Owners of hunting and sporting guns must keep them locked away at home, out of reach of children and burglars. They need a tall gun safe cabinet with a keypad lock and a handle, for long guns below and handguns on a shelf. It stands indoors, sometimes in a damp cellar or garage, and is bolted to floor and wall with M12 anchors. It is opened a few times a week for twenty years.

Nothing on the outside may free the door when it is cut off. If the lock is drilled or punched, the door must stay shut. A flat battery must not shut the owner out, and must not let anyone in without the code.

The lock is a certified one, bought in. Its bolt may be loaded sideways by 1 kN at most. The maker is a sheet-metal fabricator without large presses, so tooling can be bought for small parts only.

| Subject | Target or limit |
|---|---|
| Yearly volume | 2,000 |
| Outside, handle included | at most 550 wide, 520 deep, 1,650 mm high |
| Mass, empty | at most 150 kg |
| Long guns | 8, up to 1,250 mm long |
| Shelf load | 200 N |
| Free width with the door open at 90° | at least 280 mm |
| Force at the handle's end in normal use | at most 50 N |
| Handle forced while locked | 250 N at its end, any direction: no damage, still locked |
| Open door pushed past its stop | 250 N at the free edge: no damage |
| Lock mounting | 66.7 x 41.3 mm pattern, M6 |
| Burglary resistance | EN 1143-1, grade 0 |
| Lock and keypad | EN 1300, class A |

**Design reasoning**

**Where the weight goes**

The limit of 150 kg and the burglary grade pull against each other, so I start with the walls. The outer skin, without the front, is about 2.3 m². As a single wall of 6 mm steel it weighs 2.3 x 6 x 7.85 = 108 kg. With a door of 45 kg and a frame of 10 kg that makes 163 kg, which is too much. A double wall filled with concrete is worse: sides and back alone hold some 50 litres, or 110 kg of filling.

I choose an empty double wall: 3 mm S235 outside, 1.5 mm DC01 inside, 34.5 mm apart at the sides and held by top-hat spacers. A tool that gets through the first skin meets a second one well behind it. Skin, liner, frame and door come to 130 to 135 kg.

The body is 500 x 400 x 1,500 mm. Inside it is 422 mm wide, 299 mm deep and 1,414 mm high. Eight barrels stand in a foam rack at a pitch of 49.5 mm. The shelf is only 170 mm deep and leaves 91 mm free behind it, so long barrels pass up behind the shelf.

**A door with nothing to cut**

Outside hinges would let the door swing clear of the opening, but their knuckles can be ground off. I put two 12 mm pins just behind the door plate, at top and bottom, where they can be reached only from inside with the door open. A brass washer under the lower sleeve carries the weight and sets the 2 mm gap below the door. The same gap is needed at the side: the door's hinge-side corner swings about 1 mm outward before it is behind the border. A fixed rail reaches 9 mm behind the border on that side and holds the door even if the pins are lost.

The price is width. Open at 90°, the door stands 60 mm into the 400 mm opening.

The door is a 3 mm plate on a 3 mm lipped box, which doubles the steel over most of its face. Shut, it lands on the lock jamb only. The flanges of head and sill lean back by 1.5 mm, so that a slightly bowed door doesn't bind on them.

**Six bolts from one handle**

Four 22 mm bolts lock the handle side, and one each the top and bottom. All travel 25 mm and stand 22 mm into the frame. A crank of 25 mm radius gives that stroke for 60° of handle: 2 x 25 x sin 30° = 25 mm.

I could hang the vertical bars on the crank itself, but the handle is near the door's edge, and the end bolts would be there too. Instead the crank slides a drive plate, and a slot in that plate turns a rocker in the middle of the door. The bars hang on opposite sides of the rocker, so their weights balance.

The bars are 20 x 6 mm and 645 mm long from the rocker's pin to the bolt. If an end bolt meets the frame, its bar is pushed with up to 0.7 kN. It buckles at π² x 210,000 x 360 / 645² = 1.8 kN. A 4 mm bar would buckle at 0.53 kN, so 6 mm stays.

A tension spring on the rocker crosses the pivot at half stroke and holds the boltwork at either end. At the ends it pulls with about 90 N at 24.6 mm, or 2.2 Nm, which is 18 N at the handle. Friction comes on top.

**When someone forces it**

Locked, the lock's bolt stands in a notch of the drive plate. A force of 250 N at 125 mm would put 31 Nm on the crank, and 31 / 0.0217 = 1.4 kN on that bolt, against 1 kN allowed. A shear pin would protect it, but the broken pin would be behind a locked door. I use a slip clutch: the crank is squeezed between two brass plates by three disc springs, and a locknut sets it to 15 Nm. The lock's bolt then sees 15 / 0.0217 = 0.7 kN, and the handle gives way at about 120 N. Turned back, it works again.

In front of the lock, its bolt and the relocker lies a 3 mm plate of 450 HB wear steel. Welding would soften it and threads are slow to cut in it, so it is shut in between the door plate and a 6 mm mounting plate that carries the lock. If the lock is punched inward, a keeper on its back bends away and a sprung 10 mm plunger rises into the path of the drive plate's tail.

The code is stored and checked in the lock, behind the guard; the keypad only sends digits. One 9 V block inside the door feeds both. A socket under the keypad's housing takes 9 V from outside when that block is flat, and the code is still needed.

**What 2,000 a year allows**

The large pieces are laser cut and folded. Border and both sides are one sheet with two bends, so no seam shows at the front. Pins, studs and bolts are turned. Casting dies and moulds go only into small visible parts: the zinc escutcheon and hub, the silicone key mat and the lever's tip. The shelf clips are blanked, and rack and mat are cut on steel-rule dies. Lock, battery holder, disc springs, retaining clips, rivets and screws are bought.

Powder can't reach into the hollow walls, so the welded body is first dipped in phosphate and drains through four holes in the bottom.

Order of assembly:
1. Weld jambs, head, sill and pivot blocks into the folded front.
2. Set in the liner from behind, and close the body with bottom, top, back and anchor sleeves.
3. Weld the door. Phosphate the body, powder coat both, and spray cavity wax into the body's hollow walls.
4. Fit keypad and handle, then the riveted carrier and drive plate, rocker, bolts, bars, spring, clutch, relocker, lock and battery. Set the clutch, try the lock and close the cover.
5. Fit mat, rack and shelf. Hang the door open with its pins drawn back, push them home and tighten their set screws.

**Against the brief**

- Outside: met, 500 x 468 x 1,500 mm over the lever, of 550 x 520 x 1,650.
- Mass: met, 130 to 135 kg of 150.
- Guns: met for eight slim guns of 1,250 mm, with 1,411 mm above the mat behind the shelf. Scopes wider than the 49.5 mm pitch touch if they stand side by side, so scoped rifles may not fill all eight places; whether they must is to be settled with the buyer before release. A side-by-side shotgun, about 45 mm over its barrels, won't go into a notch of 24 mm, so the third notch from either end of the rack is 50 mm wide. That leaves 49.5 - 25 - 12 = 12.5 mm of foam on each side of it.
- Shelf: not yet shown for the worst place. If each clip carries 50 N at its 24 mm tip, its 8 x 2 mm neck sees 56 MPa. With all 200 N at one end it is 113 MPa of 235. Clips of 1.5 mm DC01 would see 113 x 2 / 1.5 = 150 MPa there, and soft DC01 can yield at 140 MPa, so they are of 2 mm S235. But 200 N over one corner puts 225 MPa on a single clip, too near 235. The clips must become 3 mm thick, in wider slots, for 225 x 2 / 3 = 150 MPa. That is to be tested.
- Free width: met, 337 mm over the screw heads on the cover, and 306 mm where cleaning rods hang, against 280.
- Handle force: to be tested. I estimate 31 to 37 N greased, but 60 N or more if the boltwork runs dry, so all of it but the clutch is greased for life in assembly.
- Forced handle: to be tested. In the turning direction the clutch protects the lock. Pulled outward, the lever's neck sees about 300 MPa, which tempered 42CrMo4 takes.
- Open door: met by calculation. Two stop arms share 250 x 402 / 35.5 = 2.8 kN if they touch the stops midway. At the arms' tips it is 2.3 kN, and each arm then sees about 110 MPa of 355, or 220 if only one touches.
- Lock pattern: met, 66.7 x 41.3 mm, M6.
- Grade 0 and class A: to be tested. The lock is certified, but has to be approved with this keypad.
- Volume: suits the processes above; not costed.
- Handle or keypad cut off: met by layout, as the lock's bolt still blocks the drive plate.
- Lock drilled or punched: guard and relocker are to be tried on a sample.
- Anchors: two 15 mm holes each in floor and back take M12; their hold belongs to the grade 0 test.
- Damp: not shown. Bare phosphate hardly stops rust, so the hollow walls need cavity wax after coating, and a damp test.
- Twenty years: 3 x 52 x 20 = 3,120 openings are still to be run. The clutch must stay below 1,000 x 0.0217 = 21.7 Nm throughout.

Three other weak spots remain. The carrier has a notch round the handle's bush. The riveted drive plate bridges it, yet I estimate about 200 MPa of 235 there when an outer bolt jams and the clutch slips. A jam test must prove it before release, or the carrier becomes S355. The cabinet depends on its anchors: if it stood loose with the door open, about 300 N down on the door's edge would tip it. It stands like that while the anchors are set, so a beech block 30 mm high, not in the model yet, is to be packed with it, to stand under the open door's edge until they hold. That edge is 33 mm above the floor, so the block catches it after 3 mm. And the lever of the open door stands 15 mm outside the cabinet's side, so a wall there must stand at least 15 + 25 = 40 mm off: 25 mm is the usual least gap that spares the fingers round the lever.

design.py (build123d, millimetres) builds the pieces and their assembly, and ends with product, the parts list, where each made piece names the folder of its shop programs. Its other words: bodies: what moves as one, the first standing still; joins: how the copies of a body hold; joints: a tree, each at 0 in the pose drawn; after: joints that move first; holds_by: the pair that keeps a setting, or hand, or load; stops: copies that meet at the end of a range; loops: pins that close a linkage; springs: their two ends; cables: drawn only; order: each copy with the way it comes from, and how far; show: about six seconds of the product at work; stands: false if it is held, hung or bolted down; mounted: what a wall, door or bench holds; along: threaded on before the wire is fixed; carries: the load of its use; yearly: how many are made in a year; spec: the ratings, loads, sizes and flows of such a product; turn: leaves its place by turning. Part 1 of 2:

FILE: design.py
"""Double-walled steel gun cabinet with a keypad lock, six bolts and a flush door on hidden pivots."""
from math import cos, radians, sin, tan

from build123d import *


# Body and door
WIDTH, DEPTH, HEIGHT = 500, 400, 1500
MID = HEIGHT / 2  # heights on the door count from here
BORDER, GAP, DOOR_R = 31, 2, 3
DOOR_W, DOOR_H = WIDTH - 2 * (BORDER + GAP), HEIGHT - 2 * (BORDER + GAP)

# Sheet, frame and inner skin
SKIN, THIN, COVER_T, PLATE_T, THICK = 3, 1.5, 1, 4, 6
CLEAR_W, CLEAR_H, JAMB_DEPTH, STOP_FACE = 400, 1400, 62, 40
REVEAL = (WIDTH - CLEAR_W) / 2 - SKIN
SILL_LEAN = 1.5  # the flanges of head and sill lean away from the shut door, so that it can't bind beside its pivots
INNER_W, INNER_H = 422, 1414
CAVITY = (WIDTH - INNER_W) / 2 - SKIN - THIN
INNER_BACK, FLOOR = DEPTH - SKIN - CAVITY - THIN, MID - INNER_H / 2
INNER_MID = (JAMB_DEPTH + INNER_BACK) / 2
SPACER_L, SPACER_CROWN, SPACER_FOOT, SPACER_Z = 200, 44, 16, (500, 1000)
ANCHOR_D, SLEEVE_D = 15, 20  # for M12 anchors
FLOOR_ANCHORS, BACK_ANCHORS = [(x, INNER_BACK - 40) for x in (-150, 150)], (200, 1300)  # behind the guns' butts
DRAIN_D, DRAINS = 10, [(x, y) for x in (-230, 230) for y in (30, 380)]

# Pivots, rail and opening stop
PIVOT_D, PIVOT_OD, PIVOT_L, PIVOT_PLAY, PIVOT_SLEEVE_L = 12, 18, 90, 0.15, 48
PIVOT_Z, SET_SCREW_Z, PIVOT_GROOVE = SKIN + 1, 72, (9, 6)  # the lower pin's end, and its set screw
PIVOT_X, PIVOT_Y, SWING = 185, SKIN + PIVOT_OD / 2, 90
SILL_L, STOP_L, RAIL_X, RAIL_FLAT, RAIL_RISE, RAIL_ANGLE = 375, 20, 196, 17, 4, 15
SILL_END, ARM_R, ARM_L, ARM_NOSE = SILL_L - CLEAR_W / 2, 24, 44, 8

# Door box and cover
BOX_CLEAR, BOX_DEPTH, BOX_LIP = 4, 56, 22
BOX_X, BOX_W, BOX_H, BOX_FLOOR = SILL_END - SILL_L / 2, SILL_L - 2 * BOX_CLEAR, CLEAR_H - 2 * BOX_CLEAR, 2 * SKIN
COVER_SCREW_INSET, COVER_SCREW_Z = 14, (-660, -220, 220, 660)
COVER_SCREWS = [(side * (BOX_W / 2 - COVER_SCREW_INSET), z) for side in (-1, 1) for z in COVER_SCREW_Z]
HATCH, HATCH_WINDOW, HATCH_SCREWS, STANDOFF_D, CLINCH_D = (124, 76), (88, 60), (-54, 54), 7.1, 5.4

# Handle and keypad
HUB_X, HUB_Z = -136, 11
ESC_R, ESC_L, ESC_T, ESC_SLANT, ESC_CORNER, ESC_DRAFT = 48, 177, 13, 9.5, 10, 2
GROOVES, GROOVE_PITCH, GROOVE_W, GROOVE_DEPTH, GROOVE_START, GROOVE_MARGIN = 9, 8.5, 3, 0.5, 56, 6
PAD_X, PAD_D, PAD_SUNK = 102.5, 75, 1.5
KEY_W, KEY_H, KEY_RISE, KEY_PITCH_X, KEY_PITCH_Y, KEY_TOP = 14, 10.5, 1, 17.5, 14.3, 18.5
KEYS = [(col * KEY_PITCH_X, KEY_TOP - row * KEY_PITCH_Y) for row in range(4) for col in (-1, 0, 1) if row < 3 or col == 0]
LAMP_Y = 28
HUB_FOOT_D, HUB_RIM, HUB_FLARE, HUB_ROOT_D, HUB_TOP_D, HUB_H, HUB_GAP = 74, 2, 6.5, 45, 39, 46, 1
LEVER_D, LEVER_END, LEVER_AT, LEVER_TILT, TIP_D, TIP_L = 16, 121, 31, 7, 15, 8

# Inside of handle and keypad
ESC_WALL, HUB_WALL, HUB_BOSS_D, HUB_BORE_D, HUB_BORE_L = 2.5, 3, 26.5, 20, 42
ESC_SCREWS, ACCESS_D, CABLE_AT, CABLE_HOLE = [(0, 36), (0, -36), (156, 0)], 10, (28, -10), 10
SOCKET_X, SOCKET_Z, SOCKET_BOSS = 33, 6.5, (13, 8)
BOARD_W, BOARD_H, BOARD_X, BOARD_T, BOARD_Z = 100, 84, -10, 1.6, 4.5
BOARD_SCREWS = [(x, y) for x in (-50, 33) for y in (-37, 37)]
PLUG_X, LOCK_PLUG_Y, SOCKET_PLUG_Y, BEEPER_AT, SOUND_HOLE = -59, -10, -24, (-38, -32), 4
PAD_RIM_D, PAD_SKIN, KEY_WEB, PILLAR_Z = 80, 1.5, 0.5, 5.3
PEGS, PEG_HOLE = [(-27, 27), (27, -27)], 2.5
LEVER_SEAT, LEVER_STUB, LEVER_THREAD, LEVER_RELIEF, LEVER_HOLE = 6, 14, 12, (10.2, 2), LEVER_D + 0.25  # M12 x 1.25
TIP_STEM_D, TIP_STEM_L, BARB_AT, BARB_GROOVE = 8, 9, 5, (9.2, 2.5)

# Boltwork, which stands locked while the lever hangs down
TURN, CRANK_R, CRANK_D, CRANK_TIP_D = 60, 25, 32, 22
STROKE = round(2 * CRANK_R * sin(radians(TURN / 2)))
CRANK_PIN = (-STROKE / 2, CRANK_R * cos(radians(TURN / 2)))
BOLT_D, BOLT_L, BOLT_Y, BOLT_TIP, BOLT_TAP, BOLT_Z = 22, 34, 30, 3, 16, (-540, -180, 180, 540)
BOLT_SEAT = BOLT_L - STROKE - 1  # inside the box's outer face; drawn in, a bolt stands 1 proud
BOLT_SLOT = (BOLT_D + 3, BOLT_D + 5)  # in the frame, with room for the bow of a welded door
END_BOLT_L, END_BOLT_FLAT, BOLT_GUIDE, BOLT_GUIDE_Z = 90, 25, (50, 44), BOX_H / 2 - 36
END_BOLT_Z = BOX_H / 2 + STROKE + 1 - END_BOLT_L
PLAY, DRIVE_Y, FLANGE_Y, WASHER_T, HEAVY_WASHER_T = 0.4, 16, 42, 2, 4
CARRIER_X, CARRIER_W, CARRIER_END_W, CARRIER_NECK, CARRIER_NOTCH = BOX_X - BOX_W / 2 + BOLT_SEAT, 46, 24, 15, 26
RIVET_D, RIVET_HOLE, RIVET_HEAD = 6, 6.1, (10.5, 3.6)  # solid rivets swell to fill their holes, so that the drive plate bridges the carrier's notch
RIVETS = [(x, side * z) for x, z in ((-166, 37), (-154, 73)) for side in (-1, 1)]
DRIVE_LEFT, DRIVE_TAPER, DRIVE_H, TAIL_H, TAIL_CLEAR = -178, (-80, 0), 170, 50, 2
TAIL_BUSH_D, TAIL_BUSH_L, TAIL_FLANGE = 14, PLATE_T + PLAY, (28, 6)
PIN_D, PIN_L, PIN_SPIGOT, STUD_COLLAR, SPIGOT_L = 10, 6.8, 8, 20, 2.5
CLIP_GROOVE, STUD_END = (8, 1.05), 4  # for a DIN 6799 clip
PLATE_STUDS, ROCKER_AT = [(-95, 55), (-95, -55)], (BOX_X, 0)
ROCKER_Y, BAR_Y, BAR_W, BAR_EYE_D = 22.5, 29, 20, 24
ROCKER_BACK, ROCKER_PIN = ROCKER_Y + THICK, (CRANK_PIN[0], -CRANK_PIN[1])
BAR_PINS = [(-CRANK_PIN[1], STROKE / 2), (CRANK_PIN[1], -STROKE / 2)]
SPINDLE_D, SPINDLE_PLAY, SQUARE, SPINDLE_THREAD, BUSH_D = 16, 0.1, 12, 18, 20
HUB_Y, BUSH_END_PLAY, CLUTCH_Y, CLUTCH_T = -ESC_T - HUB_GAP, 0.2, 21, 2
BUSH_L, CRANK_Y = CLUTCH_Y - HUB_Y - 2 * BUSH_END_PLAY, CLUTCH_Y + CLUTCH_T

# Slip clutch, set by the locknut to 15 Nm, which is 0.7 kN on the lock's bolt of the 1 kN that it may take
DISC, DISC_H, DISCS = (31.5, 16.3, 1.75), 2.05, 3  # DIN 2093 A 31.5: 2.45 high when free, 3 kN as fitted
DISC_Y = CRANK_Y + THICK + CLUTCH_T
NUT_Y = DISC_Y + DISCS * DISC_H + HEAVY_WASHER_T

# Toggle spring, which crosses the rocker's pivot at half stroke and pulls the boltwork on to either stop
TOGGLE_ARM, TOGGLE_REACH, TOGGLE_ANGLE, TOGGLE_Y, HOOK_GROOVE = 75, 130, 45, 47, (7, 2.5)
TOGGLE_OD, TOGGLE_WIRE, TOGGLE_FREE, TOGGLE_COILS = 12, 1.6, 115, 60
TOGGLE_FIXED = Vector(TOGGLE_REACH, 0).rotate(Axis.Z, TOGGLE_ANGLE)
TOGGLE_MOVING = Vector(-TOGGLE_ARM, 0).rotate(Axis.Z, TOGGLE_ANGLE - TURN / 2)
TOGGLE_L = (TOGGLE_FIXED - TOGGLE_MOVING).length - PIN_D

# Studs that are welded on by a spigot, as (collar's height, groove's height, groove's diameter and width)
PLATE_STUD = (DRIVE_Y - BOX_FLOOR, DRIVE_Y + PLATE_T + PLAY + WASHER_T - BOX_FLOOR, CLIP_GROOVE)
ROCKER_STUD = (ROCKER_Y - BOX_FLOOR, ROCKER_BACK + PLAY + WASHER_T - BOX_FLOOR, CLIP_GROOVE)
BAR_PIN = (0, BAR_Y + THICK + PLAY - ROCKER_BACK, CLIP_GROOVE)
DOOR_POST = (ROCKER_BACK - BOX_FLOOR, TOGGLE_Y - HOOK_GROOVE[1] / 2 - BOX_FLOOR, HOOK_GROOVE)
ROCKER_POST = (0, TOGGLE_Y - HOOK_GROOVE[1] / 2 - ROCKER_BACK, HOOK_GROOVE)

# Lock on the standard 66.7 x 41.3 M6 safe-lock pattern, and 6LR61 battery
LOCK_W, LOCK_H, LOCK_T, LOCK_PITCH, LOCK_X = 61, 85, 30, (41.3, 66.7), 63.5
LOCK_BOLT, LOCK_BOLT_Y, LOCK_THROW = (25, 30, 8), 3, 9
LOCK_Y, LOCK_Z = BOX_FLOOR + THICK, -TAIL_H / 2 - TAIL_CLEAR - LOCK_H / 2
LOCK_SCREW_SEAT, COVER_THREADS = 24, [(-22, -20), (-22, 20)]  # M3, for the screws of the lock's back cover
GUARD, GUARD_AT, MOUNT_W, MOUNT_TOP, MOUNT_H = (98, 130), (LOCK_X + 14, LOCK_Z + 18), 76, 92, 185
KEEPER_T, KEEPER_H, KEEPER_ARM = 2, 52, 15
BATTERY, BATTERY_DROP, HOLDER_WALL, HOLDER_SCREWS = (48.5, 26.5, 17.5), 74, 1.5, (-31, 31)
LEAD_DROP, LEAD_OUT, FUSE_X, FUSE, DIODE_X, DIODE = 51, 1.5, 3, (16, 5), -8, (6, 3)
CABLE_D, CABLE_Y, CABLE_CLIP = 3, BOX_FLOOR + 3, (10, 12, 5.5)
CABLE_CLIPS = [(-85, -15), (-40, LOCK_Z - 25), (10, LOCK_Z - 25)]

# Relocker
PLUNGER_D, PLUNGER_L, PLUNGER_OUT, PLUNGER_Y, CROSS_PIN_D = 10, 70, 6, DRIVE_Y + PLATE_T / 2, 4
GUIDE_L, GUIDE_W, GUIDE_H, GUIDE_T = 48, 30, 23, 2
SPRING_OD, SPRING_WIRE, SPRING_L, SPRING_FREE, SPRING_COILS = 14, 1.4, 26, 45, 8
CROSS_PIN_AT = PLUNGER_OUT + GUIDE_L - GUIDE_T - SPRING_L - CROSS_PIN_D / 2
RELOCKER_X, RELOCKER_Z = LOCK_X + (MOUNT_W + GUIDE_W) / 2, -TAIL_H / 2 - TAIL_CLEAR
TAIL_END = RELOCKER_X - PLUNGER_D / 2 - 1

# Fittings
SHELF_W, SHELF_D, SHELF_EDGE, SHELF_Y, CORNER_R = 418, 170, 20, 185, 6  # long barrels stand behind the shelf
SLOT, SLOT_Z, CLIP_TOP, CLIP_REACH, CLIP_T = (2.5, 15), range(1180, 1341, 40), 8, 24, 2
SLOT_Y = [SHELF_Y + side * (SHELF_D / 2 - 4.5) for side in (-1, 1)]  # the clips stand just inside the shelf's edges, and locate it
SHELF_Z = SLOT_Z[1] + CLIP_TOP
RACK_W, RACK_D, RACK_T, RACK_Z, GUNS, BARREL_D = 396, 60, 10, 860, 8, 24
TWIN_NOTCHES, TWIN_W = (2, 5), 50  # for side-by-side shotguns
RACK_LAYERS, MAT_T, MAT_HOLE = 3, 3, 30
ROD_HOLDER_W, ROD_LEDGE, ROD_FOOT, ROD_HOLDER_Z, RODS, ROD_HOLE, ROD_OUT = 120, 30, 25, (450, -250), 3, 10, 18

UP = (Align.CENTER, Align.CENTER, Align.MIN)
DOWN = (Align.CENTER, Align.CENTER, Align.MAX)
BEHIND = (Align.CENTER, Align.MIN)


def folded(sheet, *corners, radius=None):
    """Section of bent sheet that lies left of a line; the inside radius is one thickness."""
    with BuildSketch() as section:
        with BuildLine():
            FilletPolyline(*corners, radius=radius or 2 * sheet)
            offset(amount=sheet, side=Side.LEFT)
        make_face()
    return section.sketch


def slot(start, end, width):
    """A slot between the centres of its ends."""
    with BuildSketch() as sketch:
        SlotCenterPoint((Vector(start) + Vector(end)) / 2, end, width)
    return sketch.sketch


def guide_slot(start, end, stud_d=PIN_D):
    """A slot whose ends stop a stud at the two points."""
    inset = (Vector(end) - Vector(start)).normalized() * PLAY / 2
    return slot(Vector(start) + inset, Vector(end) - inset, stud_d + PLAY)


def turned(*outline):
    """A round piece from its half section, as (radius, height)."""
    with BuildPart() as piece:
        with BuildSketch(Plane.XZ):
            Polygon(*outline, align=None)
        revolve(axis=Axis.Z)
    return piece.part


def ring(outside, bore, length):
    with BuildPart() as piece:
        Cylinder(outside / 2, length, align=UP)
        Hole(bore / 2)
    return piece.part


# Body

def make_jacket():
    with BuildPart() as jacket:
        with BuildSketch():
            add(folded(SKIN, (-WIDTH / 2, DEPTH), (-WIDTH / 2, 0), (WIDTH / 2, 0), (WIDTH / 2, DEPTH)))
        extrude(amount=MID, both=True)
        with BuildSketch(Plane.XZ):
            RectangleRounded(DOOR_W + 2 * GAP, DOOR_H + 2 * GAP, DOOR_R + GAP)
        extrude(amount=-SKIN, mode=Mode.SUBTRACT)
    return jacket.part


def make_back():
    with BuildPart() as back:
        with BuildSketch():
            Rectangle(WIDTH - 2 * SKIN, HEIGHT, align=BEHIND)
            with Locations([(0, z) for z in BACK_ANCHORS]):
                Circle((SLEEVE_D + PLAY) / 2, mode=Mode.SUBTRACT)
        extrude(amount=SKIN)
    return back.part


def make_top():
    with BuildPart() as top:
        with BuildSketch() as outline:
            with Locations((0, SKIN)):
                Rectangle(WIDTH - 2 * SKIN, DEPTH - 2 * SKIN, align=BEHIND)
            fillet(outline.vertices().group_by(Axis.Y)[0], SKIN)
        extrude(amount=SKIN)
    return top.part


def make_bottom():
    """The baths reach the hollow walls through the drains, and run out of them again."""
    with BuildPart() as bottom:
        add(make_top())
        with Locations(FLOOR_ANCHORS):
            Hole((SLEEVE_D + PLAY) / 2)
        with Locations(DRAINS):
            Hole(DRAIN_D / 2)
    return bottom.part


def frame_channel(length, lean, bolts):
    """The front flange backs the door, and the web takes the bolts."""
    with BuildPart() as channel:
        with BuildSketch():
            add(folded(SKIN, (-STOP_FACE, SKIN), (0, SKIN + lean), (0, JAMB_DEPTH), (-REVEAL, JAMB_DEPTH)))
        extrude(amount=length / 2, both=True)
        with BuildSketch(Plane.YZ):
            with Locations([(BOLT_Y, z) for z in bolts]):
                SlotOverall(BOLT_SLOT[1], BOLT_SLOT[0], rotation=90)
        extrude(amount=-SKIN, mode=Mode.SUBTRACT)
    return channel.part


def make_lock_jamb():
    return frame_channel(HEIGHT - 2 * SKIN, 0, BOLT_Z)


def make_sill():
    return frame_channel(SILL_L, SILL_LEAN, [0])


def make_hinge_jamb():
    """Closes the pocket in which the rail swings."""
    with BuildPart() as jamb:
        with BuildSketch():
            Rectangle(WIDTH / 2 - SKIN - SILL_END, HEIGHT - 2 * SKIN, align=(Align.MIN, Align.CENTER))
            RectangleRounded(CLEAR_W - 2 * SILL_END, CLEAR_H, DOOR_R, mode=Mode.SUBTRACT)
        extrude(amount=SKIN)
    return jamb.part


def make_door_stop():
    with BuildPart() as stop:
        Box(THICK, STOP_L, REVEAL + BOX_CLEAR + THICK, align=(Align.MIN, Align.MAX, Align.MIN))
    return stop.part


def make_liner():
    x, y = INNER_W / 2 + THIN, INNER_BACK + THIN
    with BuildPart() as liner:
        with BuildSketch():
            add(folded(THIN, (x, JAMB_DEPTH), (x, y), (-x, y), (-x, JAMB_DEPTH)))
        extrude(amount=INNER_H / 2 + THIN, both=True)
        with BuildSketch(Plane.YZ):
            with Locations([(y, z - MID) for y in SLOT_Y for z in SLOT_Z]):
                Rectangle(*SLOT, align=BEHIND)
        extrude(amount=x, both=True, mode=Mode.SUBTRACT)
        with BuildSketch(Plane.XZ):
            with Locations([(0, z - MID) for z in BACK_ANCHORS]):
                Circle(ANCHOR_D / 2)
        extrude(amount=-DEPTH, mode=Mode.SUBTRACT)
    return liner.part


def inner_panel(width, thickness, holes, hole_d=ANCHOR_D):
    with BuildPart() as panel:
        with BuildSketch() as outline:
            with Locations((0, INNER_MID)):
                Rectangle(width, INNER_BACK - JAMB_DEPTH)
            fillet(outline.vertices().group_by(Axis.Y)[-1], THIN)
            for hole in holes:
                with Locations(hole):
                    Circle(hole_d / 2, mode=Mode.SUBTRACT)
        extrude(amount=thickness)
    return panel.part


def make_liner_floor():
    return inner_panel(INNER_W, THIN, FLOOR_ANCHORS)


def make_liner_ceiling():
    return inner_panel(INNER_W, THIN, [])


def make_spacer():
    """Top hat between the two skins."""
    x, foot = SPACER_CROWN / 2 - THIN, SPACER_CROWN / 2 + SPACER_FOOT
    with BuildPart() as spacer:
        with BuildSketch(Plane.YZ):
            add(folded(THIN, (-foot, 0), (-x, 0), (-x, CAVITY - THIN), (x, CAVITY - THIN), (x, 0), (foot, 0),
                       radius=[2 * THIN, THIN, THIN, 2 * THIN]))
        extrude(amount=SPACER_L / 2, both=True)
    return spacer.part


def make_floor_sleeve():
    return ring(SLEEVE_D, ANCHOR_D, FLOOR - THIN)


def make_back_sleeve():
    return ring(SLEEVE_D, ANCHOR_D, CAVITY + SKIN)


def make_pivot_block():
    """The top or bottom plate closes its bore."""
    with BuildPart() as block:
        Box(PIVOT_OD, PIVOT_OD, BORDER - SKIN, align=UP)
        Hole(PIVOT_D / 2)
    return block.part


def make_pivot_sleeve():
    with BuildPart() as sleeve:
        add(ring(PIVOT_OD, PIVOT_D, PIVOT_SLEEVE_L))
        with Locations(Pos(0, PIVOT_OD / 2, SET_SCREW_Z - BORDER - GAP) * Rot(-90, 0, 0)):
            Hole(5 / 2, PIVOT_OD / 2)
    return sleeve.part


def make_pivot_pin():
    """Slides from inside through the door's sleeve into the block; the set screw stands in its groove."""
    with BuildPart() as pin:
        Cylinder((PIVOT_D - PIVOT_PLAY) / 2, PIVOT_L, align=UP)
        chamfer(pin.edges().filter_by(GeomType.CIRCLE), 1)
        with Locations((0, 0, SET_SCREW_Z - PIVOT_Z - PIVOT_GROOVE[1] / 2)):
            add(ring(PIVOT_D, *PIVOT_GROOVE), mode=Mode.SUBTRACT)
    return pin.part


def make_thrust_washer():
    return ring(PIVOT_OD - 1, PIVOT_D + PLAY, GAP)


# Door

def door_holes():
    """For the bush, the cable and the escutcheon's screws."""
    with BuildSketch() as holes:
        with Locations((HUB_X, HUB_Z)):
            Circle((BUSH_D + PLAY) / 2)
            with Locations(CABLE_AT):
                Circle(CABLE_HOLE / 2)
            with Locations(ESC_SCREWS):
                Circle(4.5 / 2)
    return holes.sketch


def make_door_plate():
    with BuildPart() as plate:
        with BuildSketch():
            RectangleRounded(DOOR_W, DOOR_H, DOOR_R)
            add(door_holes(), mode=Mode.SUBTRACT)
        extrude(amount=SKIN)
    return plate.part


def make_door_box():
    """A lipped channel; its floor doubles the door plate and frames the drill guard."""
    left, right = BOX_X - BOX_W / 2, BOX_X + BOX_W / 2
    with BuildPart() as box:
        with BuildSketch():
            add(folded(SKIN, (left + BOX_LIP, BOX_DEPTH), (left, BOX_DEPTH), (left, SKIN), (right, SKIN),
                       (right, BOX_DEPTH), (right - BOX_LIP, BOX_DEPTH)))
        extrude(amount=BOX_H / 2, both=True)
        with BuildSketch(Plane.XZ):
            add(door_holes())
            with Locations(*PLATE_STUDS, ROCKER_AT, Vector(ROCKER_AT) + TOGGLE_FIXED):
                Circle((PIN_SPIGOT + PLAY / 2) / 2)
            with Locations(GUARD_AT):
                RectangleRounded(GUARD[0] + PLAY, GUARD[1] + PLAY, SKIN)
        extrude(amount=-BOX_FLOOR, mode=Mode.SUBTRACT)
        with BuildSketch(Plane.YZ.offset(left)):
            with Locations([(BOLT_Y, z) for z in BOLT_Z]):
                Circle(BOLT_D / 2 + PLAY)
        extrude(amount=SKIN, mode=Mode.SUBTRACT)
        with Locations([Pos(BOX_X + x, BOX_DEPTH, z) * Rot(-90, 0, 0) for x, z in COVER_SCREWS]):
            Hole(STANDOFF_D / 2, SKIN)
    return box.part


def make_box_end():
    with BuildPart() as end:
        with BuildSketch():
            with Locations((0, BOX_FLOOR)):
                RectangleRounded(BOX_W - 2 * SKIN - PLAY, BOX_DEPTH - SKIN - BOX_FLOOR - PLAY, SKIN, align=BEHIND)
                Rectangle(BOX_W - 2 * BOX_LIP - PLAY, BOX_DEPTH - BOX_FLOOR, align=BEHIND)
            with Locations((0, BOLT_Y)):
                Circle(BOLT_D / 2 + PLAY, mode=Mode.SUBTRACT)
        extrude(amount=SKIN)
    return end.part


def make_bolt_guide():
    """Stands on the box's floor, as the second bearing of the top or bottom bolt."""
    with BuildPart() as guide:
        with BuildSketch():
            with Locations((0, BOX_FLOOR)):
                RectangleRounded(*BOLT_GUIDE, SKIN, align=BEHIND)
            with Locations((0, BOLT_Y)):
                Circle(BOLT_D / 2 + PLAY, mode=Mode.SUBTRACT)
        extrude(amount=THICK)
    return guide.part

def make_rail():
    """Swings in behind the border on the hinge side."""
    with BuildPart() as rail:
        with BuildSketch():
            add(folded(SKIN, (0, 0), (RAIL_FLAT, 0), (RAIL_FLAT + RAIL_RISE / tan(radians(RAIL_ANGLE)), RAIL_RISE)))
        extrude(amount=BOX_H / 2 - THICK, both=True)
    return rail.part

def make_stop_arm():
    """Straddles a pivot sleeve. Its back meets the door stop, and its root bears on the box end."""
    back = PIVOT_Y + PIVOT_X - SILL_END - THICK
    with BuildPart() as arm:
        with BuildSketch():
            with Locations((PIVOT_X, PIVOT_Y)):
                Circle(ARM_R)
            with Locations((BOX_X + BOX_W / 2, SKIN)):
                Rectangle(2 * ARM_R, 2 * ARM_R, align=(Align.MIN, Align.MIN), mode=Mode.INTERSECT)
            Polygon((PIVOT_X, SKIN), (RAIL_X + RAIL_FLAT, SKIN), (PIVOT_X + ARM_L, back - ARM_NOSE), (PIVOT_X + ARM_L, back), (PIVOT_X, back), align=None)
            add(slot((PIVOT_X, 0), (PIVOT_X, PIVOT_Y), PIVOT_OD + PLAY / 2), mode=Mode.SUBTRACT)
        extrude(amount=THICK)
    return arm.part


def make_drill_guard():
    """Covers the lock, its bolt in the drive plate's notch, the tail bush and the relocker."""
    with BuildPart() as guard:
        with BuildSketch():
            RectangleRounded(*GUARD, SKIN)
        extrude(amount=SKIN)
    return guard.part


def make_mounting_plate():
    with BuildPart() as plate:
        with BuildSketch():
            with Locations((0, MOUNT_TOP - MOUNT_H / 2)):
                RectangleRounded(MOUNT_W, MOUNT_H, THICK)
        extrude(amount=THICK)
        with GridLocations(*LOCK_PITCH, 2, 2):
            Hole(6 / 2)
        with Locations([(x, -BATTERY_DROP) for x in HOLDER_SCREWS]):
            Hole(4 / 2)
        with Locations((0, -LOCK_Z)):
            Hole(8 / 2)
    return plate.part


def make_bush():
    return ring(BUSH_D, SPINDLE_D, BUSH_L)


def stud(collar, groove_at, groove):
    with BuildPart() as piece:
        Cylinder(PIN_SPIGOT / 2, SPIGOT_L, align=DOWN)
        Cylinder(PIN_D / 2, groove_at + STUD_END, align=UP)
        if collar:
            Cylinder(STUD_COLLAR / 2, collar, align=UP)
        with Locations((0, 0, groove_at)):
            add(ring(STUD_COLLAR, *groove), mode=Mode.SUBTRACT)
    return piece.part


def make_plate_stud():
    return stud(*PLATE_STUD)


def make_rocker_stud():
    return stud(*ROCKER_STUD)


def make_bar_pin():
    return stud(*BAR_PIN)


def make_door_post():
    return stud(*DOOR_POST)


def make_rocker_post():
    return stud(*ROCKER_POST)


def make_cover():
    with BuildPart() as cover:
        with BuildSketch():
            RectangleRounded(BOX_W - 4 * SKIN, BOX_H, SKIN)
            with Locations(COVER_SCREWS):
                Circle(5 / 2, mode=Mode.SUBTRACT)
            with Locations((LOCK_X - BOX_X, LOCK_Z - BATTERY_DROP)):
                RectangleRounded(*HATCH_WINDOW, SKIN, mode=Mode.SUBTRACT)
                with Locations([(x, 0) for x in HATCH_SCREWS]):
                    Circle(CLINCH_D / 2, mode=Mode.SUBTRACT)
        extrude(amount=COVER_T)
    return cover.part


def make_hatch():
    with BuildPart() as hatch:
        with BuildSketch():
            RectangleRounded(*HATCH, THICK)
            with Locations([(x, 0) for x in HATCH_SCREWS]):
                Circle(4.5 / 2, mode=Mode.SUBTRACT)
        extrude(amount=COVER_T)
    return hatch.part


# Boltwork

def make_bolt():
    with BuildPart() as bolt:
        Cylinder(BOLT_D / 2, BOLT_L, align=UP)
        chamfer(bolt.edges().sort_by(Axis.Z)[-1], BOLT_TIP)
        Hole(8 / 2, BOLT_TAP)
        Hole(6.8 / 2, BOLT_TAP + 4)
    return bolt.part


def make_end_bolt():
    """Its bar is screwed on the flat, and thrusts against the step."""
    with BuildPart() as bolt:
        Cylinder(BOLT_D / 2, END_BOLT_L, align=UP)
        chamfer(bolt.edges().sort_by(Axis.Z)[-1], BOLT_TIP)
        with BuildSketch():
            with Locations((0, BAR_Y - BOLT_Y)):
                Rectangle(2 * BOLT_D, BOLT_D, align=BEHIND)
        extrude(amount=END_BOLT_FLAT, mode=Mode.SUBTRACT)
        with Locations(Pos(0, 0, END_BOLT_FLAT / 2) * Rot(90, 0, 0)):
            Hole(8 / 2)
    return bolt.part


def make_carrier():
    """An angle whose leg is widest where it is fast to the drive plate."""
    end = max(BOLT_Z) + BOLT_D
    with BuildPart() as carrier:
        with BuildSketch():
            add(folded(SKIN, (0, FLANGE_Y), (0, DRIVE_Y - SKIN), (CARRIER_W, DRIVE_Y - SKIN)))
        extrude(amount=end, both=True)
        with BuildSketch(Plane.YZ):
            with Locations([(BOLT_Y, z) for z in BOLT_Z]):
                Circle(9 / 2)
        extrude(amount=SKIN, mode=Mode.SUBTRACT)
        with BuildSketch(Plane.XZ):
            Polygon((CARRIER_W, DRIVE_H / 2), (CARRIER_W, end), (CARRIER_END_W, end), align=None)
            mirror(about=Plane.XZ)
            add(slot((CARRIER_NECK + CARRIER_NOTCH / 2, HUB_Z), (2 * CARRIER_W, HUB_Z), CARRIER_NOTCH))  # clears the bush
            with Locations([(x - CARRIER_X, z) for x, z in RIVETS]):
                Circle(RIVET_HOLE / 2)
        extrude(amount=-DRIVE_Y, mode=Mode.SUBTRACT)
    return carrier.part


def make_drive_plate():
    crank_x, rocker_x = HUB_X + CRANK_PIN[0], BOX_X + ROCKER_PIN[0]
    half = [(DRIVE_LEFT, DRIVE_H / 2), (DRIVE_TAPER[0], DRIVE_H / 2), (DRIVE_TAPER[1], TAIL_H / 2), (TAIL_END, TAIL_H / 2)]
    with BuildPart() as plate:
        with BuildSketch() as outline:
            Polygon(*[(x, -z) for x, z in half], *reversed(half), align=None)
            fillet(outline.vertices(), 2)
            for x, z in PLATE_STUDS:
                add(guide_slot((x, z), (x - STROKE, z)), mode=Mode.SUBTRACT)
            add(slot((LOCK_X, 0), (LOCK_X - STROKE, 0), TAIL_BUSH_D + PLAY), mode=Mode.SUBTRACT)
            add(slot((crank_x, HUB_Z + CRANK_PIN[1] - 1), (crank_x, HUB_Z + CRANK_R + 1), PIN_D + PLAY), mode=Mode.SUBTRACT)
            add(slot((rocker_x, ROCKER_PIN[1] + 1), (rocker_x, -CRANK_R - 1), PIN_D + PLAY), mode=Mode.SUBTRACT)
            for (x, z), d in (((HUB_X, HUB_Z), BUSH_D), (ROCKER_AT, STUD_COLLAR)):
                add(slot((x, z), (x - STROKE, z), d + 2), mode=Mode.SUBTRACT)
            with Locations(RIVETS):
                Circle(RIVET_HOLE / 2, mode=Mode.SUBTRACT)
            with Locations((HUB_X, HUB_Z)), Locations(ESC_SCREWS):  # the escutcheon's screws come out through these
                Circle(ACCESS_D / 2, mode=Mode.SUBTRACT)
            with Locations((LOCK_X, -TAIL_H / 2)):  # the lock's bolt stands in here
                RectangleRounded(LOCK_BOLT[0] + 2, 2 * LOCK_THROW, 1, mode=Mode.SUBTRACT)
        extrude(amount=PLATE_T)
    return plate.part


def make_tail_bush():
    """Guides the drive plate's tail; its flange keeps the tail from being punched off the lock's bolt."""
    with BuildPart() as bush:
        Cylinder(TAIL_BUSH_D / 2, TAIL_BUSH_L, align=DOWN)
        Cylinder(TAIL_FLANGE[0] / 2, TAIL_FLANGE[1], align=UP)
        Hole(9 / 2)
    return bush.part


def make_rocker():
    """The drive plate turns it; it works both bars, whose weights balance, and carries the toggle spring."""
    pins = [ROCKER_PIN, *BAR_PINS, TOGGLE_MOVING]
    with BuildPart() as rocker:
        with BuildSketch():
            Circle(CRANK_D / 2)
            for pin in pins:
                add(slot((0, 0), pin, CRANK_TIP_D))
            Circle((PIN_D + PLAY) / 2, mode=Mode.SUBTRACT)
            with Locations(pins):
                Circle((PIN_SPIGOT + PLAY / 2) / 2, mode=Mode.SUBTRACT)
        extrude(amount=THICK)
    return rocker.part


def make_bar():
    (x, z), end = BAR_PINS[0], END_BOLT_Z + END_BOLT_FLAT
    with BuildPart() as bar:
        with BuildSketch():
            Polygon((x - BAR_W / 2, z), (x + BAR_W / 2, z), (BAR_W / 2, end), (-BAR_W / 2, end), align=None)
            with Locations((x, z)):
                Circle(BAR_EYE_D / 2)
                Circle((PIN_D + PLAY) / 2, mode=Mode.SUBTRACT)
            with Locations((0, end - END_BOLT_FLAT / 2)):
                Circle(8.4 / 2, mode=Mode.SUBTRACT)
        extrude(amount=THICK)
    return bar.part


def make_toggle_spring():
    """Its hooks lie in the grooves of the two posts."""
    return ring(TOGGLE_OD, TOGGLE_OD - 2 * TOGGLE_WIRE, TOGGLE_L)


def make_drive_pin():
    with BuildPart() as pin:
        Cylinder(PIN_D / 2, PIN_L, align=UP)
        Cylinder(PIN_SPIGOT / 2, SPIGOT_L, align=DOWN)
    return pin.part


def make_crank():
    """Squeezed between the two clutch plates, which drive it until the handle is forced."""
    with BuildPart() as crank:
        with BuildSketch():
            Circle(CRANK_D / 2)
            add(slot((0, 0), CRANK_PIN, CRANK_TIP_D))
            Circle((SPINDLE_D + PLAY / 2) / 2, mode=Mode.SUBTRACT)
            with Locations(CRANK_PIN):
                Circle((PIN_SPIGOT + PLAY / 2) / 2, mode=Mode.SUBTRACT)
        extrude(amount=THICK)
    return crank.part


def make_clutch_plate():
    with BuildPart() as plate:
        with BuildSketch():
            Circle(CRANK_D / 2)
            Rectangle(SQUARE + PLAY / 2, SQUARE + PLAY / 2, mode=Mode.SUBTRACT)
        extrude(amount=CLUTCH_T)
    return plate.part


def make_guide():
    """Carries a plunger along y, whose nose is at y = 0."""
    near, far = PLUNGER_OUT, PLUNGER_OUT + GUIDE_L
    with BuildPart() as guide:
        with BuildSketch(Plane.YZ):
            add(folded(GUIDE_T, (far, -GUIDE_H), (far, 0), (near, 0), (near, -GUIDE_H)))
        extrude(amount=GUIDE_W / 2, both=True)
        with Locations(Pos(0, 0, BOX_FLOOR - PLUNGER_Y) * Rot(90, 0, 0)):
            Hole((PLUNGER_D + PLAY) / 2)
    return guide.part


def make_plunger():
    with BuildPart() as plunger:
        with Locations((0, 0, PLUNGER_D / 2)):
            Sphere(PLUNGER_D / 2)
            Cylinder(PLUNGER_D / 2, PLUNGER_L - PLUNGER_D / 2, align=UP)
        with Locations(Pos(0, 0, CROSS_PIN_AT) * Rot(90, 0, 0)):
            Hole(CROSS_PIN_D / 2)
    return plunger.part


def make_spring():
    return ring(SPRING_OD, SPRING_OD - 2 * SPRING_WIRE, SPRING_L)


def make_keeper():
    """Held at its far edge by the two small screws of the lock's cover; a punch through the lock bends it off the relocker's pin."""
    eye = (RELOCKER_X - LOCK_X, RELOCKER_Z - CROSS_PIN_AT - LOCK_Z)
    with BuildPart() as keeper:
        with BuildSketch():
            RectangleRounded(LOCK_W, KEEPER_H, THICK)
            add(slot((0, eye[1] - 0.5), (eye[0], eye[1] - 0.5), KEEPER_ARM))
            with Locations(COVER_THREADS):
                Circle(3.2 / 2, mode=Mode.SUBTRACT)
            with Locations((eye[0], eye[1] - 0.5)):
                Circle(CROSS_PIN_D / 2 + 0.5, mode=Mode.SUBTRACT)
        extrude(amount=KEEPER_T)
    return keeper.part


# Handle and keypad

LEVER_PLACE = Pos(0, 0, LEVER_AT) * Rot(90 - LEVER_TILT, 0, 0)  # on the hub
SOCKET_PLACE = Pos(SOCKET_X, SOCKET_Z * tan(radians(ESC_DRAFT)) - ESC_R, SOCKET_Z) * Rot(90 - ESC_DRAFT, 0, 0)
SOUND_PLACES = [Pos(PAD_X + BEEPER_AT[0] - SOCKET_X + 2 * n * SOUND_HOLE, 0) * SOCKET_PLACE for n in (-1, 0, 1)]  # underneath
BOSSES = [(x, y, 0, 4, 9) for x, y in ESC_SCREWS] + [(PAD_X + x, y, BOARD_Z, 3, 5.3) for x, y in BOARD_SCREWS]  # x, y, z, thread, depth


def escutcheon_end(y):
    return ESC_L - (ESC_R - y) * tan(radians(ESC_SLANT))


def escutcheon_casting():
    ceiling = ESC_T - ESC_WALL
    with BuildPart() as casting:
        with BuildSketch() as outline:
            Polygon((0, -ESC_R), (escutcheon_end(-ESC_R), -ESC_R), (ESC_L, ESC_R), (0, ESC_R), align=None)
            fillet(outline.vertices().sort_by(Axis.X)[-2:], ESC_CORNER)
            Circle(ESC_R)
        extrude(amount=ESC_T, taper=ESC_DRAFT)
        fillet(casting.edges().group_by(Axis.Z)[-1], 1.5)
        with BuildSketch():
            offset(outline.sketch, -ESC_WALL)
        extrude(amount=ceiling, taper=ESC_DRAFT, mode=Mode.SUBTRACT)
        for x, y, z, thread, depth in BOSSES:
            with Locations((x, y, z)):
                Cone(thread + 0.2, thread + 0.6, ceiling - z, align=UP)
        with BuildSketch():
            with Locations((SOCKET_X, 1 - ESC_R)):
                RectangleRounded(SOCKET_BOSS[0], SOCKET_BOSS[1] - 1, 1, align=BEHIND)
        extrude(amount=ceiling, taper=-ESC_DRAFT)
        fillet(casting.edges().filter_by_position(Axis.Z, ceiling - 0.01, ceiling + 0.01), 0.8)
        for x, y, z, thread, depth in BOSSES:
            with Locations((x, y, z)):
                Cone(0.38 * thread, 0.3 * thread, depth, align=UP, mode=Mode.SUBTRACT)
        with BuildSketch(Plane.XY.offset(ESC_T)):
            for y in [(row - (GROOVES - 1) / 2) * GROOVE_PITCH for row in range(GROOVES)]:
                add(slot((GROOVE_START, y), (escutcheon_end(y) - GROOVE_MARGIN, y), GROOVE_W))
        extrude(amount=-GROOVE_DEPTH, taper=30, mode=Mode.SUBTRACT)
        with Locations((0, 0, ceiling)):
            Cone(BUSH_D / 2 + 0.3, BUSH_D / 2 + 0.5, ESC_WALL, align=UP, mode=Mode.SUBTRACT)
        with Locations((PAD_X, 0, ceiling)):
            r = PAD_D / 2
            add(turned((0, 0), (r, 0), (r + 0.1, ESC_WALL - PAD_SUNK), (r + PAD_SUNK, ESC_WALL), (0, ESC_WALL)), mode=Mode.SUBTRACT)
    return casting.part


def make_escutcheon():
    with BuildPart() as escutcheon:
        add(escutcheon_casting())
        for x, y, z, thread, depth in BOSSES:
            with Locations((x, y, z)):
                Cylinder(thread / 2, depth, align=UP, mode=Mode.SUBTRACT)
        with Locations(SOCKET_PLACE):
            Hole(8 / 2, SOCKET_BOSS[1] + 1)
        with Locations(SOUND_PLACES):
            Hole(SOUND_HOLE / 2, 2 * ESC_WALL)
    return escutcheon.part


def make_key_mat():
    """Each key hangs on a thin web, with a pillar over its switch. Two pegs key the mat to the board."""
    rim, face = ESC_T - ESC_WALL - BOARD_Z, ESC_T - PAD_SUNK - BOARD_Z
    with BuildPart() as mat:
        Cylinder(PAD_RIM_D / 2, rim, align=UP)
        Cylinder(PAD_D / 2 - 0.1, face, align=UP)
        with Locations(PEGS):
            Cylinder(PEG_HOLE / 2 - 0.1, BOARD_T, align=DOWN)
        with BuildSketch():
            Circle(PAD_D / 2 - 2)
            with Locations(KEYS):
                Rectangle(KEY_PITCH_X + 2, KEY_PITCH_Y + 2, mode=Mode.SUBTRACT)
        extrude(amount=face - PAD_SKIN, mode=Mode.SUBTRACT)
        with BuildSketch():
            with Locations(KEYS):
                RectangleRounded(KEY_W + 2, KEY_H + 2, 3)
        extrude(amount=face - KEY_WEB, mode=Mode.SUBTRACT)
        with BuildSketch(Plane.XY.offset(face)):
            with Locations(KEYS):
                RectangleRounded(KEY_W, KEY_H, 2)
        extrude(amount=KEY_RISE, taper=15)
        with Locations([(x, y, PILLAR_Z) for x, y in KEYS]):
            Cylinder(2, face - PILLAR_Z, align=UP)
        with BuildSketch():
            add(slot((-2, LAMP_Y), (2, LAMP_Y), 1.6))
        extrude(amount=face, mode=Mode.SUBTRACT)
    return mat.part


def make_keypad_board():
    with BuildPart() as board:
        with BuildSketch():
            with Locations((BOARD_X, 0)):
                Rectangle(BOARD_W, BOARD_H)
            with Locations(BOARD_SCREWS):
                Circle(3.2 / 2, mode=Mode.SUBTRACT)
            with Locations(PEGS):
                Circle(PEG_HOLE / 2, mode=Mode.SUBTRACT)
        extrude(amount=BOARD_T)
    return board.part


def hub_casting():
    foot, root, top, boss, ceiling = HUB_FOOT_D / 2, HUB_ROOT_D / 2, HUB_TOP_D / 2, HUB_BOSS_D / 2, HUB_H - HUB_WALL
    with BuildPart() as casting:
        with BuildSketch(Plane.XZ):
            with BuildLine():
                FilletPolyline((foot, 0), (foot - 0.2, HUB_RIM), (root, HUB_FLARE), (top, HUB_H), (0, HUB_H), radius=[0.8, 4, 2.5])
                Line((0, HUB_H), (0, ceiling))
                FilletPolyline((0, ceiling), (HUB_BORE_D / 2 - 0.8, ceiling), (HUB_BORE_D / 2 - 0.3, 0), radius=1)
                Line((HUB_BORE_D / 2 - 0.3, 0), (boss - 0.9, 0))
                FilletPolyline((boss - 0.9, 0), (boss, ceiling), (top - HUB_WALL, ceiling), (root - HUB_WALL, HUB_FLARE - 2),
                               (foot - HUB_WALL, 0), radius=[1, 1, 6])
                Line((foot - HUB_WALL, 0), (foot, 0))
            make_face()
        revolve(axis=Axis.Z)
    return casting.part


def make_hub():
    with BuildPart() as hub:
        add(hub_casting())
        Hole(HUB_BORE_D / 2, HUB_BORE_L)
        with Locations(LEVER_PLACE):
            Cylinder(LEVER_HOLE / 2, HUB_TOP_D, align=UP, mode=Mode.SUBTRACT)
    return hub.part


SPINDLE_NOSE, SPINDLE_SHOULDER, SQUARE_L = HUB_BORE_L - 0.5, HUB_Y - CLUTCH_Y, 15.5
SPINDLE_END, RELIEF = SPINDLE_SHOULDER - SQUARE_L - SPINDLE_THREAD, (7.7, 2.5)


def make_spindle():
    """z = 0 is the hub's foot. The lever screws across its head, which bears on the bush, and the clutch plates sit on its square."""
    r, head, neck = (SPINDLE_D - SPINDLE_PLAY) / 2, (HUB_BORE_D - SPINDLE_PLAY) / 2, SPINDLE_SHOULDER - SQUARE_L
    with BuildPart() as spindle:
        add(turned((0, SPINDLE_END), (4, SPINDLE_END), (5, SPINDLE_END + 1), (5, neck - RELIEF[1]), (RELIEF[0] / 2, neck - RELIEF[1]),
                   (RELIEF[0] / 2, neck), (r, neck), (r, 0), (head, 0), (head, SPINDLE_NOSE), (0, SPINDLE_NOSE)))
        with BuildSketch(Plane.XY.offset(neck)):
            Circle(SPINDLE_D)
            Rectangle(SQUARE, SQUARE, mode=Mode.SUBTRACT)
        extrude(amount=SQUARE_L, mode=Mode.SUBTRACT)
        with Locations(LEVER_PLACE):
            Hole(LEVER_THREAD / 2)
            with Locations((0, 0, LEVER_SEAT)):
                Cylinder(LEVER_HOLE / 2, HUB_BORE_D, align=UP, mode=Mode.SUBTRACT)
    return spindle.part

def make_lever():
    """Passes through the hub, which it keys, and seats on the spindle's spot face."""
    r, stub, start = LEVER_D / 2, LEVER_THREAD / 2, LEVER_SEAT - LEVER_STUB
    with BuildPart() as lever:
        add(turned((0, start), (stub - 1, start), (stub, start + 1), (stub, LEVER_SEAT), (r, LEVER_SEAT), (r, LEVER_END - 0.5),
                   (r - 0.5, LEVER_END), (0, LEVER_END)))
        with Locations((0, 0, LEVER_SEAT - LEVER_RELIEF[1])):
            add(ring(LEVER_D, *LEVER_RELIEF), mode=Mode.SUBTRACT)
        with Locations((0, 0, LEVER_END)):
            Hole(TIP_STEM_D / 2, TIP_STEM_L + 2)
        with Locations((0, 0, LEVER_END - BARB_AT)):
            Cylinder(BARB_GROOVE[0] / 2, BARB_GROOVE[1], align=DOWN, mode=Mode.SUBTRACT)
    return lever.part


def make_tip():
    """Its barb snaps into the lever's groove."""
    r, barb = TIP_STEM_D / 2, -BARB_AT - 0.2
    with BuildPart() as tip:
        Cone(TIP_D / 2, TIP_D / 2 - 0.3, TIP_L, align=UP)
        fillet(tip.edges().sort_by(Axis.Z)[-1], 4)
        add(turned((0, 0), (r + 0.1, 0), (r, barb), (r + 0.5, barb), (r - 0.4, -TIP_STEM_L), (0, -TIP_STEM_L)))
        with Locations((0, 0, -TIP_STEM_L)):
            Cone(2.5, 2.2, TIP_STEM_L + TIP_L - 3.5, align=UP, mode=Mode.SUBTRACT)
    return tip.part


# Fittings

def make_shelf():
    y = SHELF_D / 2
    with BuildPart() as shelf:
        with BuildSketch(Plane.YZ):
            add(folded(THIN, (y, -SHELF_EDGE), (y, THIN), (-y, THIN), (-y, -SHELF_EDGE)))
        extrude(amount=SHELF_W / 2, both=True)
        fillet(shelf.edges().filter_by(Axis.Y).group_by(Axis.Z)[0], CORNER_R)
    return shelf.part


def make_shelf_clip():
    """Hooks over the lower edge of a slot in the liner."""
    hook = -THIN - 0.5
    with BuildPart() as clip:
        with BuildSketch() as outline:
            Polygon((0, 0), (0, -20), (5, -20), (CLIP_REACH, 2), (CLIP_REACH, CLIP_TOP), (-7, CLIP_TOP), (-7, -6), (hook, -6), (hook, 0), align=None)
            fillet(outline.vertices().filter_by(lambda corner: abs(corner.Y) > 1), 1)
        extrude(amount=CLIP_T / 2, both=True)
    return clip.part


def make_rack():
    pitch = RACK_W / GUNS
    with BuildPart() as rack:
        with BuildSketch():
            Rectangle(RACK_W, RACK_D, align=(Align.CENTER, Align.MAX))
            for n in range(GUNS):
                with Locations(((n - (GUNS - 1) / 2) * pitch, -RACK_D)):
                    SlotOverall(1.5 * RACK_D, TWIN_W if n in TWIN_NOTCHES else BARREL_D, rotation=90, mode=Mode.SUBTRACT)
        extrude(amount=RACK_T)
    return rack.part


def make_mat():
    return inner_panel(RACK_W, MAT_T, FLOOR_ANCHORS, MAT_HOLE)


def make_rod_holder():
    with BuildPart() as holder:
        with BuildSketch(Plane.YZ):
            add(folded(THIN, (ROD_LEDGE, 0), (0, 0), (0, -ROD_FOOT)))
        extrude(amount=ROD_HOLDER_W / 2, both=True)
        fillet(holder.edges().filter_by(Axis.Z).group_by(Axis.Y)[-1], CORNER_R)
        with Locations((0, ROD_OUT)), GridLocations(ROD_HOLDER_W / RODS, 0, RODS, 1):
            Hole(ROD_HOLE / 2)
    return holder.part


# Bought parts

def make_screw(thread, length, head_d, head_h):
    with BuildPart() as screw:
        Cylinder(head_d / 2, head_h, align=UP)
        Cylinder(thread / 2, length, align=DOWN)
    return screw.part


def make_locknut(thread, flats, hexagon_h, height):
    with BuildPart() as nut:
        with BuildSketch():
            RegularPolygon(flats / 2, 6, major_radius=False)
        extrude(amount=hexagon_h)
        Cylinder(flats / 2 - 0.4, height, align=UP)
        Hole(thread / 2)
    return nut.part


def make_e_clip():
    with BuildPart() as clip:
        add(ring(16, CLIP_GROOVE[0], 1))
        Box(8, 6.5, 1, align=(Align.MIN, Align.CENTER, Align.MIN), mode=Mode.SUBTRACT)
    return clip.part


def make_set_screw():
    return turned((0, -6), (1.9, -6), (2.5, -5.4), (2.5, 0), (0, 0))


def make_clinch_nut():
    return turned((2, -0.9), (CLINCH_D / 2, -0.9), (CLINCH_D / 2, 0), (3.95, 0), (3.95, 2), (2, 2))


def make_disc_spring():
    """As fitted."""
    outer, inner, t = DISC[0] / 2, DISC[1] / 2, DISC[2]
    return turned((inner, DISC_H - t), (outer - 1, 0), (outer, 0), (outer, t), (inner + 1, DISC_H), (inner, DISC_H))


def make_rivet(grip):
    """As set, with a round head at each end."""
    r, height = RIVET_HEAD[0] / 2, RIVET_HEAD[1]
    with BuildPart() as rivet:
        with BuildSketch(Plane.XZ):
            with BuildLine():
                Polyline((r, 0), (RIVET_D / 2, 0), (RIVET_D / 2, -grip / 2), (0, -grip / 2), (0, height))
                TangentArc((0, height), (r, 0), tangent=(1, 0))
            make_face()
        revolve(axis=Axis.Z)
        mirror(about=Plane.XY.offset(-grip / 2))
    return rivet.part


def make_sleeved(length, width):
    """Soldered into a lead, in shrink sleeve."""
    with BuildPart() as sleeve:
        Box(length, width, 2 * LEAD_OUT, align=(Align.MIN, Align.CENTER, Align.CENTER))
        fillet(sleeve.edges().filter_by(Axis.X), 1)
    return sleeve.part


def make_spring_pin(length):
    """As fitted: 4.4 across when free."""
    with BuildPart() as pin:
        add(ring(CROSS_PIN_D, CROSS_PIN_D - 1.6, length))
        Box(CROSS_PIN_D, 0.4, length, align=(Align.MIN, Align.CENTER, Align.MIN), mode=Mode.SUBTRACT)
    return pin.part


def make_cable_clip():
    with BuildPart() as clip:
        Box(*CABLE_CLIP, align=UP)
        with Locations((0, 0, CABLE_Y - BOX_FLOOR)):
            Cylinder(CABLE_D / 2, CABLE_CLIP[0], rotation=(0, 90, 0), mode=Mode.SUBTRACT)
            Box(CABLE_CLIP[0], CABLE_D - 1, CABLE_CLIP[2], align=UP, mode=Mode.SUBTRACT)
    return clip.part


def make_grommet():
    r, t = CABLE_HOLE / 2, BOX_FLOOR
    return turned((3, -2), (r, -2), (r + 0.7, 0), (r, 0), (r, t), (r + 2, t), (r + 2, t + 1.5), (3, t + 1.5))


def make_socket():
    return turned((0, -13), (3.25, -13), (3.25, -8), (4, -8), (4, 0), (5, 0), (5, 2), (2.85, 2), (2.85, -8), (0, -8))


def make_lock():
    """z = 0 is its mounting face."""
    with BuildPart() as lock:
        with BuildSketch():
            RectangleRounded(LOCK_W, LOCK_H, THICK)
            with GridLocations(*LOCK_PITCH, 2, 2):
                Circle(6.5 / 2, mode=Mode.SUBTRACT)
        extrude(amount=-LOCK_T)
        with Locations((0, 0, -LOCK_SCREW_SEAT)), GridLocations(*LOCK_PITCH, 2, 2):
            Cylinder(12.5 / 2, LOCK_T, align=DOWN, mode=Mode.SUBTRACT)
        with Locations([(x, y, -LOCK_T) for x, y in COVER_THREADS]):
            Cylinder(3 / 2, 6, align=UP, mode=Mode.SUBTRACT)
        with Locations((0, LOCK_H / 2, -LOCK_BOLT_Y + 0.1)):
            Box(LOCK_BOLT[0] + 0.2, LOCK_BOLT[1], LOCK_BOLT[2] + 0.2, align=(Align.CENTER, Align.MAX, Align.MAX), mode=Mode.SUBTRACT)
    return lock.part


def make_lock_bolt():
    with BuildPart() as bolt:
        Box(*LOCK_BOLT, align=(Align.CENTER, Align.MAX, Align.MAX))
    return bolt.part


def make_battery():
    with BuildPart() as battery:
        Box(*BATTERY, align=UP)
    return battery.part


def make_battery_holder():
    length, width, height = BATTERY
    with BuildPart() as holder:
        Box(length + 2 * HOLDER_WALL, width - 2, height - 4, align=UP)
        Box(2 * HOLDER_SCREWS[1] + 10, 12, HOLDER_WALL, align=UP)
        Box(12, width + 2 * HOLDER_WALL, height + 2 * HOLDER_WALL, align=UP)
        with Locations((0, 0, HOLDER_WALL)):
            add(make_battery(), mode=Mode.SUBTRACT)
        with BuildSketch(Plane.YZ.shift_origin((0, 0, height + 2 * HOLDER_WALL))):  # the clips' barbs and their lead-in
            Polygon((-width / 2, 0), (0.6 - width / 2, -HOLDER_WALL), (width / 2 - 0.6, -HOLDER_WALL), (width / 2, 0), align=None)
        extrude(amount=length / 2, both=True, mode=Mode.SUBTRACT)
        with Locations([(x, 0) for x in HOLDER_SCREWS]):
            Hole(4.3 / 2)
    return holder.part


def facing(x, y, z):
    """A place on the door, with the piece's z toward the user and its y upward."""
    return Pos(x, y, MID + z) * Rot(90, 0, 0)


def inward(x, y, z):
    """A place on the door, with the piece's z into the cabinet."""
    return Pos(x, y, MID + z) * Rot(-90, 0, 0)


HUB_PLACE, ESC_PLACE = facing(HUB_X, HUB_Y, HUB_Z), facing(HUB_X, 0, HUB_Z)
PAD_PLACE, LOCK_PLACE = ESC_PLACE * Pos(PAD_X, 0, BOARD_Z), facing(LOCK_X, LOCK_Y, LOCK_Z)
RELOCKER_PLACE = Pos(RELOCKER_X, PLUNGER_Y, MID + RELOCKER_Z) * Rot(0, 180, 0)
BAR_PLACES = [Pos(BOX_X, 0, MID), Pos(BOX_X, 0, MID) * Rot(0, 180, 0)]
PIVOT_PLACES = [Pos(PIVOT_X, PIVOT_Y, 0), Pos(PIVOT_X, PIVOT_Y, HEIGHT) * Rot(0, 180, 0)]
HOOKS = [Vector(BOX_X + at.X, TOGGLE_Y, MID + at.Y) for at in (TOGGLE_FIXED, TOGGLE_MOVING)]
TOGGLE_PLACE = Plane(HOOKS[0], z_dir=HOOKS[1] - HOOKS[0]).location * Pos(0, 0, PIN_D / 2)
LEAD_PLACE = LOCK_PLACE * Pos(0, -LEAD_DROP, -LEAD_OUT)  # x runs along the battery's red lead
SPRING_AT = CROSS_PIN_AT + CROSS_PIN_D / 2

if __name__ == "__main__":
    sill, stop, spacer, floor_sleeve, back_sleeve = make_sill(), make_door_stop(), make_spacer(), make_floor_sleeve(), make_back_sleeve()
    sleeve, pivot_pin, box_end, plate_stud, bar_pin = make_pivot_sleeve(), make_pivot_pin(), make_box_end(), make_plate_stud(), make_bar_pin()
    bar, bolt, end_bolt, bolt_guide, drive_pin = make_bar(), make_bolt(), make_end_bolt(), make_bolt_guide(), make_drive_pin()
    clutch_plate, disc, set_screw, clinch_nut = make_clutch_plate(), make_disc_spring(), make_set_screw(), make_clinch_nut()
    block, shelf_clip, rack, rod_holder = make_pivot_block(), make_shelf_clip(), make_rack(), make_rod_holder()
    arm, e_clip, cable_clip, standoff = make_stop_arm(), make_e_clip(), make_cable_clip(), ring(STANDOFF_D, 4, 8)
    washer, bolt_washer, lock_washer = ring(20, 10.5, WASHER_T), ring(16, 8.4, 0.5), ring(12, 6.4, 0.5)
    bolt_screw, lock_screw, esc_screw = make_screw(8, 16, 13, 8), make_screw(6, 30, 10, 6), make_screw(4, 14, 7, 4)
    button_screw, board_screw, rivet = make_screw(4, 6, 7.6, 2.2), make_screw(3, 6, 5.6, 2.4), make_rivet(SKIN + PLATE_T)
    walls = [Pos(-INNER_W / 2 - THIN, INNER_MID, 0) * Rot(0, 0, -90), Pos(INNER_W / 2 + THIN, INNER_MID, 0) * Rot(0, 0, 90),
             Pos(0, INNER_BACK + THIN, 0) * Rot(0, 0, 180)]
    bolt_seats = [Pos(CARRIER_X, BOLT_Y, MID + z) * Rot(0, -90, 0) for z in BOLT_Z]
    screw_seats = [at * Pos(0, 0, -SKIN) * Rot(180, 0, 0) for at in bolt_seats]
